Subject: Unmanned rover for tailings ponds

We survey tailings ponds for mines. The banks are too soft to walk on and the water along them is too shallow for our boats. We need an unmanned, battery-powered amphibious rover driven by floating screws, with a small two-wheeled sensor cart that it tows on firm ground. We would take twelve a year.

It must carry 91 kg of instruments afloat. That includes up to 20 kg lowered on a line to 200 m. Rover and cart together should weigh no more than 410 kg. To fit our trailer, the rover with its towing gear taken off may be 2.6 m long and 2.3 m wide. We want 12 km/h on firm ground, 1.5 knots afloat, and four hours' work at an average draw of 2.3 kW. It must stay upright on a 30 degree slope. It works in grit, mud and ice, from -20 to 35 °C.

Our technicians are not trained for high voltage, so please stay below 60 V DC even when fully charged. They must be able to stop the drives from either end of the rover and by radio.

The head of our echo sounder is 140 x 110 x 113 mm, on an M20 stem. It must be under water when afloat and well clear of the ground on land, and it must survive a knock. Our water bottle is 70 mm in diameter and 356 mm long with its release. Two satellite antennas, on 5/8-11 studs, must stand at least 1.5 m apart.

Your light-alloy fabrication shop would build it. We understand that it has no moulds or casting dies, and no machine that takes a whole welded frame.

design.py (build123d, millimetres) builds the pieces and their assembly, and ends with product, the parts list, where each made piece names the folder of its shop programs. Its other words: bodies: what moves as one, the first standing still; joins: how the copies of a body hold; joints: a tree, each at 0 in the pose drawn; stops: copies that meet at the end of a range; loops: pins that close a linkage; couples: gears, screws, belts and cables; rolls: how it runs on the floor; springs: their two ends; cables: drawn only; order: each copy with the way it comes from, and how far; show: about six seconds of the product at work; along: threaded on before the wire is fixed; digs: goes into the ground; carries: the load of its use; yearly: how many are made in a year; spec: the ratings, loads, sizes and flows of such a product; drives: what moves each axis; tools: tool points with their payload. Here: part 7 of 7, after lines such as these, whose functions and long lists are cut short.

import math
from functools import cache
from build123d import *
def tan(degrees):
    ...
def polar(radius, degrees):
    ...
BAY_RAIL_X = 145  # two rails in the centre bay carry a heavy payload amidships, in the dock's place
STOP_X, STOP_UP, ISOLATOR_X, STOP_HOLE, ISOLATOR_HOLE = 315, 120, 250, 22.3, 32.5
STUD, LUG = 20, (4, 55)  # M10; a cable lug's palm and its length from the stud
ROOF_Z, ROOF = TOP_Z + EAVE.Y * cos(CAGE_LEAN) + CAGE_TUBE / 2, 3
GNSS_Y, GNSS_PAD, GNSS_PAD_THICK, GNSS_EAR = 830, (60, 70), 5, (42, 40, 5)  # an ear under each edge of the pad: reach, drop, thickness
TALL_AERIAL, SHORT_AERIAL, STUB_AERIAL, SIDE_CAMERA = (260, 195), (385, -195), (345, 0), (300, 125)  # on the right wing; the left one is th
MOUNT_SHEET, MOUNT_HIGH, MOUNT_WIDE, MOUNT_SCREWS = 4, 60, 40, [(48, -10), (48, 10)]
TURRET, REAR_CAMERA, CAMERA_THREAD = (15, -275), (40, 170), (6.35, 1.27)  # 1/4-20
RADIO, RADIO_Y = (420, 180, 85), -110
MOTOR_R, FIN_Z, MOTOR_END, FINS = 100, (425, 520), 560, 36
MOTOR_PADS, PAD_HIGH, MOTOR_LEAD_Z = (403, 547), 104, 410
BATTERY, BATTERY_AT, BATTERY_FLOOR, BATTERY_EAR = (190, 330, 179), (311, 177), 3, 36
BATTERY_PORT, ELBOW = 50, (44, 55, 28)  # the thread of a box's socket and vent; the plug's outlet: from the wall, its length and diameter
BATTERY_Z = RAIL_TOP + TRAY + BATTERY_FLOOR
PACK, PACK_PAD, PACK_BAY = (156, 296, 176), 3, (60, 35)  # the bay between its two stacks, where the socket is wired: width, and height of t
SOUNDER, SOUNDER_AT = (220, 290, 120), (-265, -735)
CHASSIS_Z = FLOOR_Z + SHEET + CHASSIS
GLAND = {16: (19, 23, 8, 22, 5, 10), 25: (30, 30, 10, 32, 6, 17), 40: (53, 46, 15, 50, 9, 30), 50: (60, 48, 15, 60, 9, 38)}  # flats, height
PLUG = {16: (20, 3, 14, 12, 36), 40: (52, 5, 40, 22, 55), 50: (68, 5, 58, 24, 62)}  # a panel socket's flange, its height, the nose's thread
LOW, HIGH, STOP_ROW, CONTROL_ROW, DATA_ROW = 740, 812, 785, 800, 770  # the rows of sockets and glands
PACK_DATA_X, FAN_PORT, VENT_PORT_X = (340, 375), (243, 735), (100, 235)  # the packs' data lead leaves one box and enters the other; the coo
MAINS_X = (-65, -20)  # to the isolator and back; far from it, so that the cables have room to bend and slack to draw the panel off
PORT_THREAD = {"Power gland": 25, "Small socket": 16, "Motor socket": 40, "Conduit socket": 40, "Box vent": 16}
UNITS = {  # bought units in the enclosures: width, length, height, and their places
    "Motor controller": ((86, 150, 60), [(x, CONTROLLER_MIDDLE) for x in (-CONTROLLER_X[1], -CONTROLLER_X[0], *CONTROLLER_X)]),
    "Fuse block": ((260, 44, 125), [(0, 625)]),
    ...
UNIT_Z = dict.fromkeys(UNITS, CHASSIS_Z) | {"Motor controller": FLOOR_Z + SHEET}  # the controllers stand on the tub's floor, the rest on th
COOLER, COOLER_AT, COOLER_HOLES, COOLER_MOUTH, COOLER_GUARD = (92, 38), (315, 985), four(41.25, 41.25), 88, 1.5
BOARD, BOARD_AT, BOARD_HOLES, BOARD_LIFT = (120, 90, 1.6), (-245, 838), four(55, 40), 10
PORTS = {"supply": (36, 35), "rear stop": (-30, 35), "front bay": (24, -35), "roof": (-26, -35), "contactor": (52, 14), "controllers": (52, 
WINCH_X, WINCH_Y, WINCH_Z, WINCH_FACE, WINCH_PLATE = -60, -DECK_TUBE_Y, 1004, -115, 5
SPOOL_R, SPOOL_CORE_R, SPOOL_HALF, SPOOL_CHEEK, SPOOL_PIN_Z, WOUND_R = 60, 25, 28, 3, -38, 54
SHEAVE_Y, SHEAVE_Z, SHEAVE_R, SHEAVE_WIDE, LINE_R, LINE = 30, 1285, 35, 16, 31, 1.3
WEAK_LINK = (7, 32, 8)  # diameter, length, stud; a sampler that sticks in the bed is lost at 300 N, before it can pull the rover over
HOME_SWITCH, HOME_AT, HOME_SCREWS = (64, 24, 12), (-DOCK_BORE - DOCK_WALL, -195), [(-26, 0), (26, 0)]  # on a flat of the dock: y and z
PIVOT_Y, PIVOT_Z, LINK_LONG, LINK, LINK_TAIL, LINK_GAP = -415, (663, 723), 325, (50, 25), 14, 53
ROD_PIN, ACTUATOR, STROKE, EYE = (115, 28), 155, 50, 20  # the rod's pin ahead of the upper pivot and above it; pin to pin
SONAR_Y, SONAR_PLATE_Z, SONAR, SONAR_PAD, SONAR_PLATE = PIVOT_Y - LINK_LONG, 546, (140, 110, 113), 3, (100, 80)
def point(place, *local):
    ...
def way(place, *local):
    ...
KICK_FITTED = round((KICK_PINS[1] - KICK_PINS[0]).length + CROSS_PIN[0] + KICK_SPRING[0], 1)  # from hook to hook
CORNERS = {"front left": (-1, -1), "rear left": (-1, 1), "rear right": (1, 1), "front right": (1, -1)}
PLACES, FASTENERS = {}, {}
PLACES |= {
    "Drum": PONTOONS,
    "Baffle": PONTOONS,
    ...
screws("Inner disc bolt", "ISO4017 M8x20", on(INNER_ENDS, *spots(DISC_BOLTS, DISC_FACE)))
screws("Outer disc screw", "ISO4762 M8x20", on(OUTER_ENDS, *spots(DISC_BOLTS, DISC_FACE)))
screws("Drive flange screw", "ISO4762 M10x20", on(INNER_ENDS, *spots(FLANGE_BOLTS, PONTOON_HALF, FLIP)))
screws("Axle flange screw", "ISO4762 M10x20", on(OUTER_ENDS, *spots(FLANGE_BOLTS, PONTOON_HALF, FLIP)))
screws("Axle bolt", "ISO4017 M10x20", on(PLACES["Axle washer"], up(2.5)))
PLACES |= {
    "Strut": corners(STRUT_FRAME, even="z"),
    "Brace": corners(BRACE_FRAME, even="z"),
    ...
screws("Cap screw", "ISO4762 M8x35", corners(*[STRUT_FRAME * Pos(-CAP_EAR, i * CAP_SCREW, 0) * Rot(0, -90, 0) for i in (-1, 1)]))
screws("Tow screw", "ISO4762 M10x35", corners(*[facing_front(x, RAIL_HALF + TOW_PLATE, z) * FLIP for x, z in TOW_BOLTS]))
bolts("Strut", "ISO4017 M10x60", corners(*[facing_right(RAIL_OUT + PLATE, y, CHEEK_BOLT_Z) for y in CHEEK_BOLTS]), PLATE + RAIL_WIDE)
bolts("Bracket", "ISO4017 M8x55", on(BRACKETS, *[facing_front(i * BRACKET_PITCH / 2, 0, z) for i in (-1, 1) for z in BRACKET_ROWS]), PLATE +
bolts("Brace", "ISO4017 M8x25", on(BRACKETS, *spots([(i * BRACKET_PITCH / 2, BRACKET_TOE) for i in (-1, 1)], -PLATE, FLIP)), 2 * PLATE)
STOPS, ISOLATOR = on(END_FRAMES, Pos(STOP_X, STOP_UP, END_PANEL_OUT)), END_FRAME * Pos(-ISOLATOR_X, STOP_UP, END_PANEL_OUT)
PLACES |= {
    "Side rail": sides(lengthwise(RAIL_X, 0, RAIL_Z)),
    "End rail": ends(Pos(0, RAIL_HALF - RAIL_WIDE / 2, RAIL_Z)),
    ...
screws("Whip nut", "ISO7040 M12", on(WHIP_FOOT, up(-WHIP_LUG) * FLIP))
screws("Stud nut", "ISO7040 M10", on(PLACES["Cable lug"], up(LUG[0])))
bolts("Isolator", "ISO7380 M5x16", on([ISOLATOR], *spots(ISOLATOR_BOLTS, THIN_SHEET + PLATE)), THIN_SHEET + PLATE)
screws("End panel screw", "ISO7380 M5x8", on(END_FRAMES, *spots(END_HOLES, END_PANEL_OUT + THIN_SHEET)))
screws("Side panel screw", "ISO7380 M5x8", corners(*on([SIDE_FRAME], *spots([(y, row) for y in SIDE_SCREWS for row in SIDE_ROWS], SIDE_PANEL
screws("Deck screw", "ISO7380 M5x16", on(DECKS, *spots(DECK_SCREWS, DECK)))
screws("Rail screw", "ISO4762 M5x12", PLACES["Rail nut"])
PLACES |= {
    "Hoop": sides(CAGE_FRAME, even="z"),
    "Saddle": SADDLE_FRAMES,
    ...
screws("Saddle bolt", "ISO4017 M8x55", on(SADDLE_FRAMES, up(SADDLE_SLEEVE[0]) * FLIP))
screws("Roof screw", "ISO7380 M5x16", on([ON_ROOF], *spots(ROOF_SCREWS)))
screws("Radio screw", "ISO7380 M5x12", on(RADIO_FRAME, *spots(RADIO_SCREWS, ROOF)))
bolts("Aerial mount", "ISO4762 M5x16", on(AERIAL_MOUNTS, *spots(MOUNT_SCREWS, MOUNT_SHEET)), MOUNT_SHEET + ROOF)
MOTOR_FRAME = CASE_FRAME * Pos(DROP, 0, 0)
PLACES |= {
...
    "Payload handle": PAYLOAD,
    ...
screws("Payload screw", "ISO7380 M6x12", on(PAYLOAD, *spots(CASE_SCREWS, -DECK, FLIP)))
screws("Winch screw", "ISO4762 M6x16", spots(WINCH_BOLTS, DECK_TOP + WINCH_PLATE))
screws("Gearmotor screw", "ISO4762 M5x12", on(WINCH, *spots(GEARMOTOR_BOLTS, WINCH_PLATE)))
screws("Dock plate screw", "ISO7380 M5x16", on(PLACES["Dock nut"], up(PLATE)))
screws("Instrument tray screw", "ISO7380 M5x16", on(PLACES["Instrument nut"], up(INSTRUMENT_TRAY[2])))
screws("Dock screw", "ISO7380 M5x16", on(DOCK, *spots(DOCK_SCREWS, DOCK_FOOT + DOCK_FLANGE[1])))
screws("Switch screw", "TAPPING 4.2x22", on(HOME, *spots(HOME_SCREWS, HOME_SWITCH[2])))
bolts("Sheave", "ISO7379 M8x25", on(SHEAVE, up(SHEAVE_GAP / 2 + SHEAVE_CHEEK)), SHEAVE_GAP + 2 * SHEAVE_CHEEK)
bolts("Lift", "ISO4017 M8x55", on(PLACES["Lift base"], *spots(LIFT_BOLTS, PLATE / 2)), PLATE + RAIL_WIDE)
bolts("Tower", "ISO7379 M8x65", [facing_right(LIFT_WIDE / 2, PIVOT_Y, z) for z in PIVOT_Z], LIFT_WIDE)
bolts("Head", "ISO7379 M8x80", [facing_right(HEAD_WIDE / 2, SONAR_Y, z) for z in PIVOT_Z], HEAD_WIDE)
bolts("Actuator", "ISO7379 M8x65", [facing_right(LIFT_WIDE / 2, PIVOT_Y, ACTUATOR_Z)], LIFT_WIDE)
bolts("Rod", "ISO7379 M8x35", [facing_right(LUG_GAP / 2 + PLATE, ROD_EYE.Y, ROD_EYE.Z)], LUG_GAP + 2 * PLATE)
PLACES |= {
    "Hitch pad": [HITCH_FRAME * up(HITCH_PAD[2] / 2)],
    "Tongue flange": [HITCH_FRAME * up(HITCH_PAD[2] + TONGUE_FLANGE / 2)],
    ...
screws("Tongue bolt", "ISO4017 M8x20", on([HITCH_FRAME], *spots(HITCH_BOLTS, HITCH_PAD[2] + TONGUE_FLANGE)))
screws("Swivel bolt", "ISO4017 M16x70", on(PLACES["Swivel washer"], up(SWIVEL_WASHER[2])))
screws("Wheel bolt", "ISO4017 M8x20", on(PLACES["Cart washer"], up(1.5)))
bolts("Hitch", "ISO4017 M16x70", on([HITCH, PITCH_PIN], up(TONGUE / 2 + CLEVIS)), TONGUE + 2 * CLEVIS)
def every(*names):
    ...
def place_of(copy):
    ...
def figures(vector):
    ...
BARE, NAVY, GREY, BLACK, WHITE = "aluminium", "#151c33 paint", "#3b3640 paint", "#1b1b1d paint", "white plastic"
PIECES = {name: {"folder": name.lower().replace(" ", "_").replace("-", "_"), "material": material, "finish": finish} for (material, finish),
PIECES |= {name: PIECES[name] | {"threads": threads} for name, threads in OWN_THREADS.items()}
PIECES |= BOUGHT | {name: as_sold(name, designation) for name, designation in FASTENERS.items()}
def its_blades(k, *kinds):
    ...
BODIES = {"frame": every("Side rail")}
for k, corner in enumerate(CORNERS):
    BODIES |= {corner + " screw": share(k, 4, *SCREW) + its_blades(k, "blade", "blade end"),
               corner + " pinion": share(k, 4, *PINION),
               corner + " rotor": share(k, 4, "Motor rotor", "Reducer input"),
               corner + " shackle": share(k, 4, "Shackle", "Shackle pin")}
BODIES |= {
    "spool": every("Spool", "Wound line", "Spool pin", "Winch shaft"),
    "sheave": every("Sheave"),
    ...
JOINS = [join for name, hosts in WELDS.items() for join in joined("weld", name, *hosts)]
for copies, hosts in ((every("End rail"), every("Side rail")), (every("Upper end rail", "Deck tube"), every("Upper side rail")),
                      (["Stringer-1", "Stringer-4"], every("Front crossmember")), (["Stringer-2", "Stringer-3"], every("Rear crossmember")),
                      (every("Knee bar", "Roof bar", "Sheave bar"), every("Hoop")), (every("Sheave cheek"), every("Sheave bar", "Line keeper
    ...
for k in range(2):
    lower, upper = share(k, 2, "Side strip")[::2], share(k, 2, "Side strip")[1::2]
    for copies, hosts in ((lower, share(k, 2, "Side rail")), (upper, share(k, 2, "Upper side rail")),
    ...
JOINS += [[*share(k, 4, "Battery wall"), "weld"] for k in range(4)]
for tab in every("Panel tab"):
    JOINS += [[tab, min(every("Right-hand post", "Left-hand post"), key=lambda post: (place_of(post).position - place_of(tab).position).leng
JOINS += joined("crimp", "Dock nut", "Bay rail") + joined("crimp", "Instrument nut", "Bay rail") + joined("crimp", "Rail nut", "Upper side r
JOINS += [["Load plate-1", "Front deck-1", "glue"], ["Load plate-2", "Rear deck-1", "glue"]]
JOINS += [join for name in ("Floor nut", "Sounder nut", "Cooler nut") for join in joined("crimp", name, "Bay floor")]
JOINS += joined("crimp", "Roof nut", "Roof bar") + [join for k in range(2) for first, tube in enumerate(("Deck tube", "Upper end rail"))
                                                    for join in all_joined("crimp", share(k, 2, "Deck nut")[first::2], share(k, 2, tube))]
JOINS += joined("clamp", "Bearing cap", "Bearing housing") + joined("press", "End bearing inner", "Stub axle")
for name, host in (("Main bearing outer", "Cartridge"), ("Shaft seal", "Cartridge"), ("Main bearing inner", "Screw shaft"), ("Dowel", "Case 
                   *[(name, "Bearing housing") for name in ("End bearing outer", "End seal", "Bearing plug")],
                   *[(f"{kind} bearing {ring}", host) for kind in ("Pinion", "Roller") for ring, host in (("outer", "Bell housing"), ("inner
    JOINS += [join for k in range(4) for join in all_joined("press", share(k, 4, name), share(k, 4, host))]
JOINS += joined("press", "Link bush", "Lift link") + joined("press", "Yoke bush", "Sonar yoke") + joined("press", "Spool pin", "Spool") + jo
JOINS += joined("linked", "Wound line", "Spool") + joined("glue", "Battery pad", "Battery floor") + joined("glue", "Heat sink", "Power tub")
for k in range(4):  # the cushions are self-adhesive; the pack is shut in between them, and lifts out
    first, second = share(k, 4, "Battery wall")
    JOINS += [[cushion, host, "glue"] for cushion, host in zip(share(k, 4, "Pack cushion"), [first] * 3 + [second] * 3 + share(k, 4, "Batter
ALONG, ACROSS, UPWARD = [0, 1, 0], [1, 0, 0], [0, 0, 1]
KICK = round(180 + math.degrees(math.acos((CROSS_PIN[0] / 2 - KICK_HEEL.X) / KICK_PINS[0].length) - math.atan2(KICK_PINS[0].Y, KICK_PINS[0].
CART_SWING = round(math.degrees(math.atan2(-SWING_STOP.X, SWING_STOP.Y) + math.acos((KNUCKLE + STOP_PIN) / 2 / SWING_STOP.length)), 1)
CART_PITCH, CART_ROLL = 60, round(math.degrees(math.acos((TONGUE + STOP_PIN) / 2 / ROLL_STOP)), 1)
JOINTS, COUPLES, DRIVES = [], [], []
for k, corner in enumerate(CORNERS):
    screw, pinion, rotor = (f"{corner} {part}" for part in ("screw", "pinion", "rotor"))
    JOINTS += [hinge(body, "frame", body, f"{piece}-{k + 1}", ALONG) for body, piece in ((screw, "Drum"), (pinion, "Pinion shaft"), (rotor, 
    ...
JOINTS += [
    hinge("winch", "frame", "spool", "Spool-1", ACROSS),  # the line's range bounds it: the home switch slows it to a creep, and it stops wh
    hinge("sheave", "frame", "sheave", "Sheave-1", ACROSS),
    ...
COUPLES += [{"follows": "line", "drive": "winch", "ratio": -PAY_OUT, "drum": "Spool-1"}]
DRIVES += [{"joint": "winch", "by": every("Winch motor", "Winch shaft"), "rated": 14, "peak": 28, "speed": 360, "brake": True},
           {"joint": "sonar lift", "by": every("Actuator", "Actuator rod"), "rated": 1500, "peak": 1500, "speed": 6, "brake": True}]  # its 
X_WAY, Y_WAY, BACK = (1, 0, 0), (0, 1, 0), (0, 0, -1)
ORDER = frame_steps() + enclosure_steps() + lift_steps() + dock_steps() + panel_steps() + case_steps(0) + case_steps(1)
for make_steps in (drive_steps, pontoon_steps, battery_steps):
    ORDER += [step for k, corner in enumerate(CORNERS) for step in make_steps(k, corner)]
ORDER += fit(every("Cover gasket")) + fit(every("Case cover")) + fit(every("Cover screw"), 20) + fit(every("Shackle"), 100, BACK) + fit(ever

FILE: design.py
# ==== Cables
# Rails:
#   51.8 V, 9.2 kWh: four packs, by M58 plugs for 150 A and hybrid silicone leads (2 x 10 mm2 and a CAN pair) to the fuse block; by its 400 A main fuse and 70 mm2 through isolator and contactor to the motor bus.
#     All four drives take 300 A at rated torque, beyond which the controllers don't go; bus, isolator and contactor bear 600 A for good, and the slow fuses half as much again as their rating for a minute.
#     The fuse block joins the packs' CAN pairs and its shunt's monitor, and the pack data lead takes them to the computer's second CAN port: charge, temperature, current, and which packs are on line.
#     For each pack that reports itself on line the computer allows the drives 75 A, and 150 A for ten seconds, so one that drops out doesn't take the others with it; it sums the controllers' currents to that.
#     A pack's socket is dead until the plug's interlock closes; its switch then precharges, and joins the bus only within 0.5 V of it. The packs are charged off the rover, by the same sockets.
#   24 V logic, 12 A: one converter, fed ahead of the contactor through a 15 A way, to the stop board; it fuses the radio (1.7 A) and the computer with the sounder (1.8 A).
#   24 V payload, 12 A: the other converter, fed behind the contactor through a 15 A way, to the payload driver. The shunt regulator beside it burns what the winch gives back (73 W at most).
# Loads and inputs:
#   Each screw motor (75 A rated, 150 A for ten seconds), its brake (24 V 1 A), encoder and fan (0.25 A): its own controller, by one hybrid silicone cable with 3 x 10 mm2 and an M40 plug; the fan's lead leaves the motor.
#   Each cooler fan (0.5 A): the second fan output of the inner controller above it, by its own lead; it runs whenever the contactor is closed.
#   Winch motor (5 A) with brake and encoder, and sonar actuator (2 A) with end switches: the payload driver's two channels, by the winch and actuator leads.
#   Home switch: the payload driver's home input, by its own lead. The sampler's release has its own cell. With the rover switched off, the dock's cap is taken off and the bottle lifted out to be emptied and set.
#   Transducer: the sounder, by its own lead. Cameras, aerials and navigation antennas: the radio, by network and coaxial leads.
#   The computer commands the four controllers by one CAN lead that runs on from each to the next, and hears the radio by a network lead in the conduit.
#   Both stop buttons and the radio's stop link each open two channels, which the stop board chains to the safety relay; the front button is wired straight through the computer's terminal strip.
#   One of the relay's contacts feeds the contactor's coil, another the controllers' enable line, and the third tells the computer, which zeroes its commands; the brakes fall in, radio and computer stay on.
#   The relay stays off until reset is pressed and let go on the handheld unit; that pulse passes the contactor's mirror contact, so a welded contactor bars the restart.
# Both poles of a circuit are drawn as one cable, and the ties that hold the runs to the frame are left out


def stations(body, *rows):
    return [[body, figures(at), figures(Vector(towards).normalized())] for at, towards in rows]


def cable(d, *route, finish="black rubber", mirror_by=(1, 1)):
    """Straight runs on the frame, joined by bends of 3.3 diameters' radius."""
    points = [Vector(mirror_by[0] * x, mirror_by[1] * y, z) for x, y, z in route]
    runs = [(b - a).normalized() for a, b in zip(points, points[1:])]
    rows = [(points[0], runs[0])]
    for corner, before, after in zip(points[1:], runs, runs[1:]):
        reach = 3.3 * d * tan(before.get_angle(after) / 2)
        rows += [(corner - before * reach, before), (corner + after * reach, after)]
    return {"d": d, "finish": finish, "through": stations("frame", *rows, (points[-1], runs[-1]))}


def face(name, k, axis, side):
    """Where a unit's face lies."""
    size, places = UNITS[name]
    return UNIT_Z[name] + size[2] if axis == 2 else places[k][axis] + side * size[axis] / 2


def socket(name, high):
    x, y = BOARD_AT[0] + PORTS[name][0], BOARD_AT[1] + PORTS[name][1]
    return (x, y, CHASSIS_Z + BOARD_LIFT + BOARD[2] + 12), (x, y, high)


PACK_Y, PACK_Z, TERMINAL_Z = BATTERY_AT[1], BATTERY_Z + BATTERY[2] / 2, BATTERY_Z + PACK_PAD + PACK_BAY[1]
PORT_X = BATTERY_AT[0] - BATTERY[0] / 2
PLUG_X = PORT_X - ELBOW[0]
OUTLET, OUTLET_AIM = point(MOTOR_FRAME, 0, -MOTOR_R, MOTOR_LEAD_Z), point(MOTOR_FRAME, 0, -MOTOR_R - 75, MOTOR_LEAD_Z)
FUSES_Y, CONTROLLER_Y, CONTROLLER_TOP = face("Fuse block", 0, 1, -1), face("Motor controller", 0, 1, -1), face("Motor controller", 0, 2, 1)
BUS_Y, BUS_TOP, CONVERTER_TOP = UNITS["Motor bus"][1][0][1], face("Motor bus", 0, 2, 1), face("Converter", 0, 2, 1)
COMPUTER_TOP, DRIVER_TOP = face("Computer", 0, 2, 1), face("Payload driver", 0, 2, 1)
STOP_Y = point(STOPS[1], 0, 10, -45).Y
LUG_ENDS = [[point(lug, x, 0, 9) for x in (LUG[1] + 45, LUG[1])] for lug in PLACES["Cable lug"]]
RADIO_X, RADIO_REAR, RADIO_FRONT, ROOF_RUN = RADIO[0] / 2, RADIO_Y + RADIO[1] / 2, RADIO_Y - RADIO[1] / 2, ROOF_Z + 14
STUD_Z, RED = ROOF_Z + ROOF + MOUNT_HIGH - 14, "#b3261e rubber"
CABLES = []
for sx in (-1, 1):
    CABLES += [cable(d, *route, mirror_by=(sx, 1)) for d, *route in (
        *[(14, (BATTERY_AT[0], y, TERMINAL_Z), (BATTERY_AT[0], y, PACK_Z), (PORT_X + GLAND[BATTERY_PORT][2], y, PACK_Z)) for y in (-PACK_Y, PACK_Y)],
        (14, (PLUG_X, ELBOW[1] + PACK_Y, PACK_Z), (PLUG_X, 260, PACK_Z), (110, 430, LOW), (110, FUSES_Y, LOW)),
        (14, (PLUG_X, ELBOW[1] - PACK_Y, PACK_Z), (PLUG_X, -100, PACK_Z), (125, 0, HIGH), (125, 270, HIGH), (110, 430, HIGH), (110, FUSES_Y, HIGH)),
        (12, (face("Motor bus", 0, 0, 1), BUS_Y, 735), (face("Motor controller", 2, 0, -1), BUS_Y, 735)),
        (12, (100, BUS_Y, BUS_TOP), (100, BUS_Y, HIGH), (300, BUS_Y, HIGH), (300, BUS_Y, CONTROLLER_TOP)),
        (16, OUTLET, OUTLET_AIM, (300, MOTOR_LEAD_Z, LOW), (300, CONTROLLER_Y, LOW)),
        (16, (OUTLET.X, -OUTLET.Y, OUTLET.Z), (432, -OUTLET.Y, 736), (432, -250, 770), (432, 375, 770), (200, 375, 770), (200, 460, LOW), (200, CONTROLLER_Y, LOW)),
        (5, (face("Motor controller", 2, 0, 1), 670, 720), (face("Motor controller", 3, 0, -1), 670, 720)),
        (4, (FAN_PORT[0], face("Motor controller", 2, 1, 1), FAN_PORT[1]), (FAN_PORT[0], COOLER_AT[1], FAN_PORT[1]), (COOLER_AT[0] - COOLER[0] / 2, COOLER_AT[1], 720)),
        (5, (*STUB_AERIAL, ROOF_Z - 11), (*STUB_AERIAL, 1335), (260, -40, 1335), (RADIO_X, -40, 1335)))]
CABLES += [cable(4, *[point(MOTOR_FRAME, *p) for p in ((119, -60, 425), (119, -85, 425), (70, -88, 412), (54, -71, 412))], mirror_by=corner) for corner in CORNERS.values()]

CABLES += [
    # In the power enclosure
    cable(16, (MAINS_X[0], face("Fuse block", 0, 1, 1), STOP_ROW), (MAINS_X[0], 1020, STOP_ROW), (40, 1030, 745), *LUG_ENDS[0], finish=RED),
    cable(16, (face("Contactor", 0, 0, -1), 855, 775), (MAINS_X[1], 855, STOP_ROW), (MAINS_X[1], 1020, STOP_ROW), (75, 1005, 790), *LUG_ENDS[1], finish=RED),
    cable(16, (105, face("Contactor", 0, 1, -1), 745), (105, face("Motor bus", 0, 1, 1), 745), finish=RED),
    cable(7, (78, face("Contactor", 0, 1, -1), 725), (78, face("Motor bus", 0, 1, 1), 725), finish=RED),
    cable(16, (-60, face("Fuse block", 0, 1, 1), 745), (-60, face("Motor bus", 0, 1, -1), 745)),
    *[cable(7, (x, face("Motor bus", 0, 1, 1), 725), (x, face("Converter", 0, 1, -1), 725)) for x, _ in UNITS["Converter"][1]],
    cable(5, (face("Motor controller", 1, 0, 1), 670, 720), (face("Motor controller", 2, 0, -1), 670, 720)),
    cable(6, *socket("supply", 770), (-100, 880, 770), (-100, 880, CONVERTER_TOP)),
    cable(6, *socket("rear stop", STOP_ROW), (-STOP_X, 885, STOP_ROW), (-STOP_X, STOP_Y, STOP_ROW)),
    cable(5, *socket("contactor", 815), (100, 850, 815), (100, 850, face("Contactor", 0, 2, 1))),
    cable(5, *socket("controllers", 785), (-200, 630, 785), (-200, 630, CONTROLLER_TOP)),
    cable(8, *socket("safety relay", 760), (face("Safety relay", 0, 0, 1), BOARD_AT[1], 760)),
    cable(10, *socket("roof", 835), (-250, 640, 835), (-250, 590, HIGH), (-250, 545, HIGH)),
    # To the roof and to the front bay
    cable(28, point(PLACES["Conduit plug"][0], 0, 0, PLUG[40][-1]), (-250, 372, HIGH), (-440, 400, 850), (-440, 400, 1090), (-350, 240, 1335), (-180, 130, 1350), (-180, RADIO_REAR, 1350)),
    cable(10, *socket("front bay", 838), (250, 808, 838), (250, 640, 838), (250, 590, HIGH), (250, 430, HIGH), (425, 430, 850), (425, -440, 850), (335, -440, CONTROL_ROW),
          (335, -860, CONTROL_ROW), (335, -860, COMPUTER_TOP)),
    cable(10, (15, 885, CONVERTER_TOP), (15, 885, 838), (300, 885, 838), (300, 640, 838), (300, 590, HIGH), (300, 460, HIGH), (448, 460, 850), (448, -470, 850), (375, -470, CONTROL_ROW),
          (375, -640, CONTROL_ROW), (352, -705, CONTROL_ROW), (352, -705, DRIVER_TOP)),
    cable(6, (200, 660, CONTROLLER_TOP), (200, 660, HIGH), (200, 392, HIGH), (425, 392, 866), (425, -390, 866), (330, -390, DATA_ROW), (235, -390, DATA_ROW), (235, -690, DATA_ROW),
          (235, -750, CONTROL_ROW), (235, -830, CONTROL_ROW), (235, -830, COMPUTER_TOP)),
    cable(6, (-241, 545, HIGH), (-241, 578, HIGH), (-200, 590, 840), (120, 590, 840), (160, 575, HIGH), (160, 410, HIGH), (425, 410, 882), (425, -412, 882), (345, -412, DATA_ROW),
          (275, -412, DATA_ROW), (275, -690, DATA_ROW), (275, -750, CONTROL_ROW), (275, -830, CONTROL_ROW), (275, -830, COMPUTER_TOP)),
    cable(6, (face("Fuse block", 0, 0, 1), 612, 785), (PACK_DATA_X[0], 612, 785), (PACK_DATA_X[0], 575, HIGH), (PACK_DATA_X[0], 472, HIGH), (464, 476, 845), (464, -440, 845),
          (PACK_DATA_X[1], -440, LOW), (PACK_DATA_X[1], -580, LOW), (385, -640, LOW), (385, -815, LOW), (face("Computer", 0, 0, 1), -815, LOW)),
    cable(6, (300, face("Payload driver", 0, 1, 1), 725), (300, face("Shunt regulator", 0, 1, -1), 725)),
    cable(5, (250, face("Computer", 0, 1, 1), 725), (250, face("Payload driver", 0, 1, -1), 725)),
    cable(6, (STOP_X, -STOP_Y, STOP_ROW), (STOP_X, -862, STOP_ROW), (STOP_X, -862, COMPUTER_TOP)),
    cable(8, (WINCH_FACE - 250, WINCH_Y, WINCH_Z), (-440, WINCH_Y, WINCH_Z), (-440, -400, WINCH_Z), (-440, -375, 875), (295, -375, 875), (295, -440, CONTROL_ROW),
          (295, -680, CONTROL_ROW), (295, -680, DRIVER_TOP)),
    cable(6, (-260, SOUNDER_AT[1] + SOUNDER[1] / 2, 760), (-260, -480, 760), (-260, -375, 858), (215, -375, 858), (215, -440, CONTROL_ROW), (215, -790, CONTROL_ROW), (215, -790, COMPUTER_TOP)),
    cable(4, point(HOME[0], 0, 0, HOME_SWITCH[2]), point(HOME[0], 0, 0, 35), (WINCH_X, -40, 705), (BAY_RAIL_X, -60, 700), (BAY_RAIL_X, -405, 700), (315, -405, 700),
          (315, -470, DATA_ROW), (315, -640, DATA_ROW), (315, -660, DRIVER_TOP)),
    # On the roof
    cable(5, (*TALL_AERIAL, STUD_Z), (*TALL_AERIAL, ROOF_RUN), (255, 100, ROOF_RUN), (245, 72, 1358), (245, -60, 1358), (RADIO_X, -60, 1358)),
    cable(5, (*TALL_AERIAL, STUD_Z), (*TALL_AERIAL, ROOF_RUN), (255, 75, ROOF_RUN), (255, 60, 1355), (RADIO_X, 60, 1355), mirror_by=(-1, -1)),
    cable(5, (*SHORT_AERIAL, STUD_Z), (*SHORT_AERIAL, ROOF_RUN), (385, -120, ROOF_RUN), (280, -70, ROOF_RUN), (250, -85, 1372), (RADIO_X, -85, 1372)),
    cable(5, (*SHORT_AERIAL, STUD_Z), (*SHORT_AERIAL, ROOF_RUN), (385, -120, ROOF_RUN), (285, -95, ROOF_RUN), (245, -72, 1362), (245, 35, 1362), (RADIO_X, 35, 1362), mirror_by=(-1, -1)),
    cable(5, (SIDE_CAMERA[0] - 38, SIDE_CAMERA[1], 1365), (190, SIDE_CAMERA[1], 1365), (190, RADIO_REAR, 1365)),
    cable(5, (SIDE_CAMERA[0] - 38, SIDE_CAMERA[1], 1365), (RADIO_X, SIDE_CAMERA[1], 1365), mirror_by=(-1, -1)),
    cable(5, (REAR_CAMERA[0], REAR_CAMERA[1] - 38, 1365), (REAR_CAMERA[0], RADIO_REAR, 1365)),
    cable(5, (TURRET[0], TURRET[1] + 57, 1420), (TURRET[0], -160, ROOF_RUN), (252, -110, ROOF_RUN), (252, -110, 1345), (RADIO_X, -110, 1345), finish="white rubber"),
    *[cable(5, (51, GNSS_Y, 1150), (90, GNSS_Y, 1150), (130, 803, 1128), (424, 803, 1128), (362, 290, 1368), (340, 245, 1350), (165, 245, 1350), (165, end, 1350), mirror_by=(1, sy))
      for sy, end in ((1, RADIO_REAR), (-1, -RADIO_FRONT))],
]
# The leads that move hang in slack loops
CABLES += [
    {"d": 6, "finish": "black rubber", "through": stations("actuator", (point(ACTUATOR_FRAME[0], -38, 0, 29) + Vector(22, 0, 0), ACROSS))
     + cable(6, (150, -465, 845), (255, -445, 830), (255, -495, CONTROL_ROW), (255, -680, CONTROL_ROW), (255, -680, DRIVER_TOP))["through"]},
    {"d": 7, "finish": "black rubber", "through": stations("sonar yoke", ((-SONAR[0] / 2, SONAR_Y, 490), (-1, 0, 0)), ((-105, SONAR_Y, 610), (0, 0, 1)))
     + stations("upper link", ((-80, -580, 713), ALONG)) + stations("frame", ((-120, -470, 745), (-1, 0, 0.3)), ((-200, -530, 760), (0, -1, 0)), ((-200, SOUNDER_AT[1] + SOUNDER[1] / 2, 760), (0, -1, 0)))},
]


def plugged(lead):
    """A lead that comes to a panel socket is two: one ends at the plug's back, the other at the socket's."""
    rows = lead["through"]
    for k, ((_, start, towards), (_, end, _)) in enumerate(zip(rows, rows[1:])):
        start, end = Vector(start), Vector(end)
        for size, place in ((PORT_THREAD[name], place) for name in SOCKETS for place in PLACES[name]):
            backs = sorted((point(place, 0, 0, z) for z in (-GLAND[size][2], PLUG[size][-1])), key=lambda back: (back - start).length)
            if all((back - start).length + (end - back).length - (end - start).length < 0.001 for back in backs):
                before, after = (stations("frame", (back, towards)) for back in backs)
                return [lead | {"through": rows[:k + 1] + before}, *plugged(lead | {"through": after + rows[k + 1:]})]
    return [lead]


CABLES = [part for lead in CABLES for part in plugged(lead)]
LINE_RUN = Vector(0, SHEAVE_Y - WINCH_Y, SHEAVE_Z - WINCH_Z)
LINE_RISE = math.degrees(math.atan2(LINE_RUN.Z, LINE_RUN.Y) + math.asin((LINE_R - WOUND_R - LINE / 2) / LINE_RUN.length))
LINE_WAY = [(point(wheel[0], *polar(radius, 90 + rise), 0), way(wheel[0], *polar(1, rise), 0))
            for wheel, radius, rise in ((SPOOL, WOUND_R + LINE / 2, LINE_RISE), (SHEAVE, LINE_R, LINE_RISE), (SHEAVE, LINE_R, -30), (SHEAVE, LINE_R, -90))]
CABLES += [{"d": LINE, "finish": WHITE, "through": stations("frame", *LINE_WAY) + stations("sampler", (point(DOCK[0], 0, 0, WEAK_LINK[1]), BACK))}]

SCREW_JOINTS = [corner + " screw" for corner in CORNERS]
product = {
    "name": "Amphibious screw-drive survey rover",
    "yearly": 12,
    "pieces": PIECES,
    "bodies": BODIES,
    "joins": JOINS,
    "joints": JOINTS,
    "couples": COUPLES,
    "drives": DRIVES,
    "stops": [{"joint": "hitch", "at": j * CART_SWING, "between": ["Hitch knuckle-1", stop]} for j, stop in zip((-1, 1), every("Swing stop"))]
    + [{"joint": "cart roll", "at": j * CART_ROLL, "between": ["Roll stop-1", "Swivel block-1"]} for j in (-1, 1)]
    + [{"joint": "sonar kick", "at": 0, "between": ["Cross pin-2", "Sonar cheek-1"]}, {"joint": "sonar kick", "at": KICK, "between": ["Cross pin-2", "Sonar cheek-1"]}, {"joint": "line", "at": 0, "between": ["Sampler release-1", "Dock cap-1"]}],
    "springs": [{"copy": "Kick spring-1", "from": ["sonar yoke", figures(place_of("Kick spring-1").position)], "to": ["sonar head", figures(point(place_of("Kick spring-1"), 0, 0, KICK_FITTED))]}],
    "loops": [{"between": ["actuator rod", "upper link"], "at": figures(ROD_EYE), "axis": ACROSS},  # the pin stays at its slot's end unless the head is knocked up
              {"between": ["lower link", "sonar head"], "at": [0, SONAR_Y, PIVOT_Z[0]], "axis": ACROSS}],
    "rolls": {"along": ACROSS, "wheels": [[joint, *its_blades(k, "blade")] for k, joint in enumerate(SCREW_JOINTS)] + [["front cart wheel", "Tyre-1"], ["rear cart wheel", "Tyre-2"]]},
    "cables": CABLES,
    "order": ORDER,
    "show": [{"move": {"roll": 1500}, "seconds": 2},
             {"move": {"sonar lift": STROKE, "winch": -540}, "seconds": 2},
             {"move": {"sonar lift": 0, "winch": 0}, "seconds": 1.5},
             {"move": {"roll": 0}, "seconds": 2}],
    "tools": [{"on": "Sampler-1", "at": figures(place_of("Sampler-1").position), "payload_kg": 20}],
    # 91 kg, a load on the line included. Afloat it is shared between decks, tray and line, or rides amidships on the bay rails, with 84 kg of buoyancy to spare; one deck alone takes 25 kg, which trims it 3 degrees
    "carries": [{"on": every("Front deck", "Rear deck"), "newtons": 890}, {"on": every("Bay rail"), "newtons": 890}, {"on": every("Instrument tray"), "newtons": 210}],
    "digs": every("Sampler", "Sampler release", "Weak link"),
    "spec": {"size": [None, 2362, None], "grams": 410000, "volts": 51.8, "watts": 2300, "run_hours": 4},
}
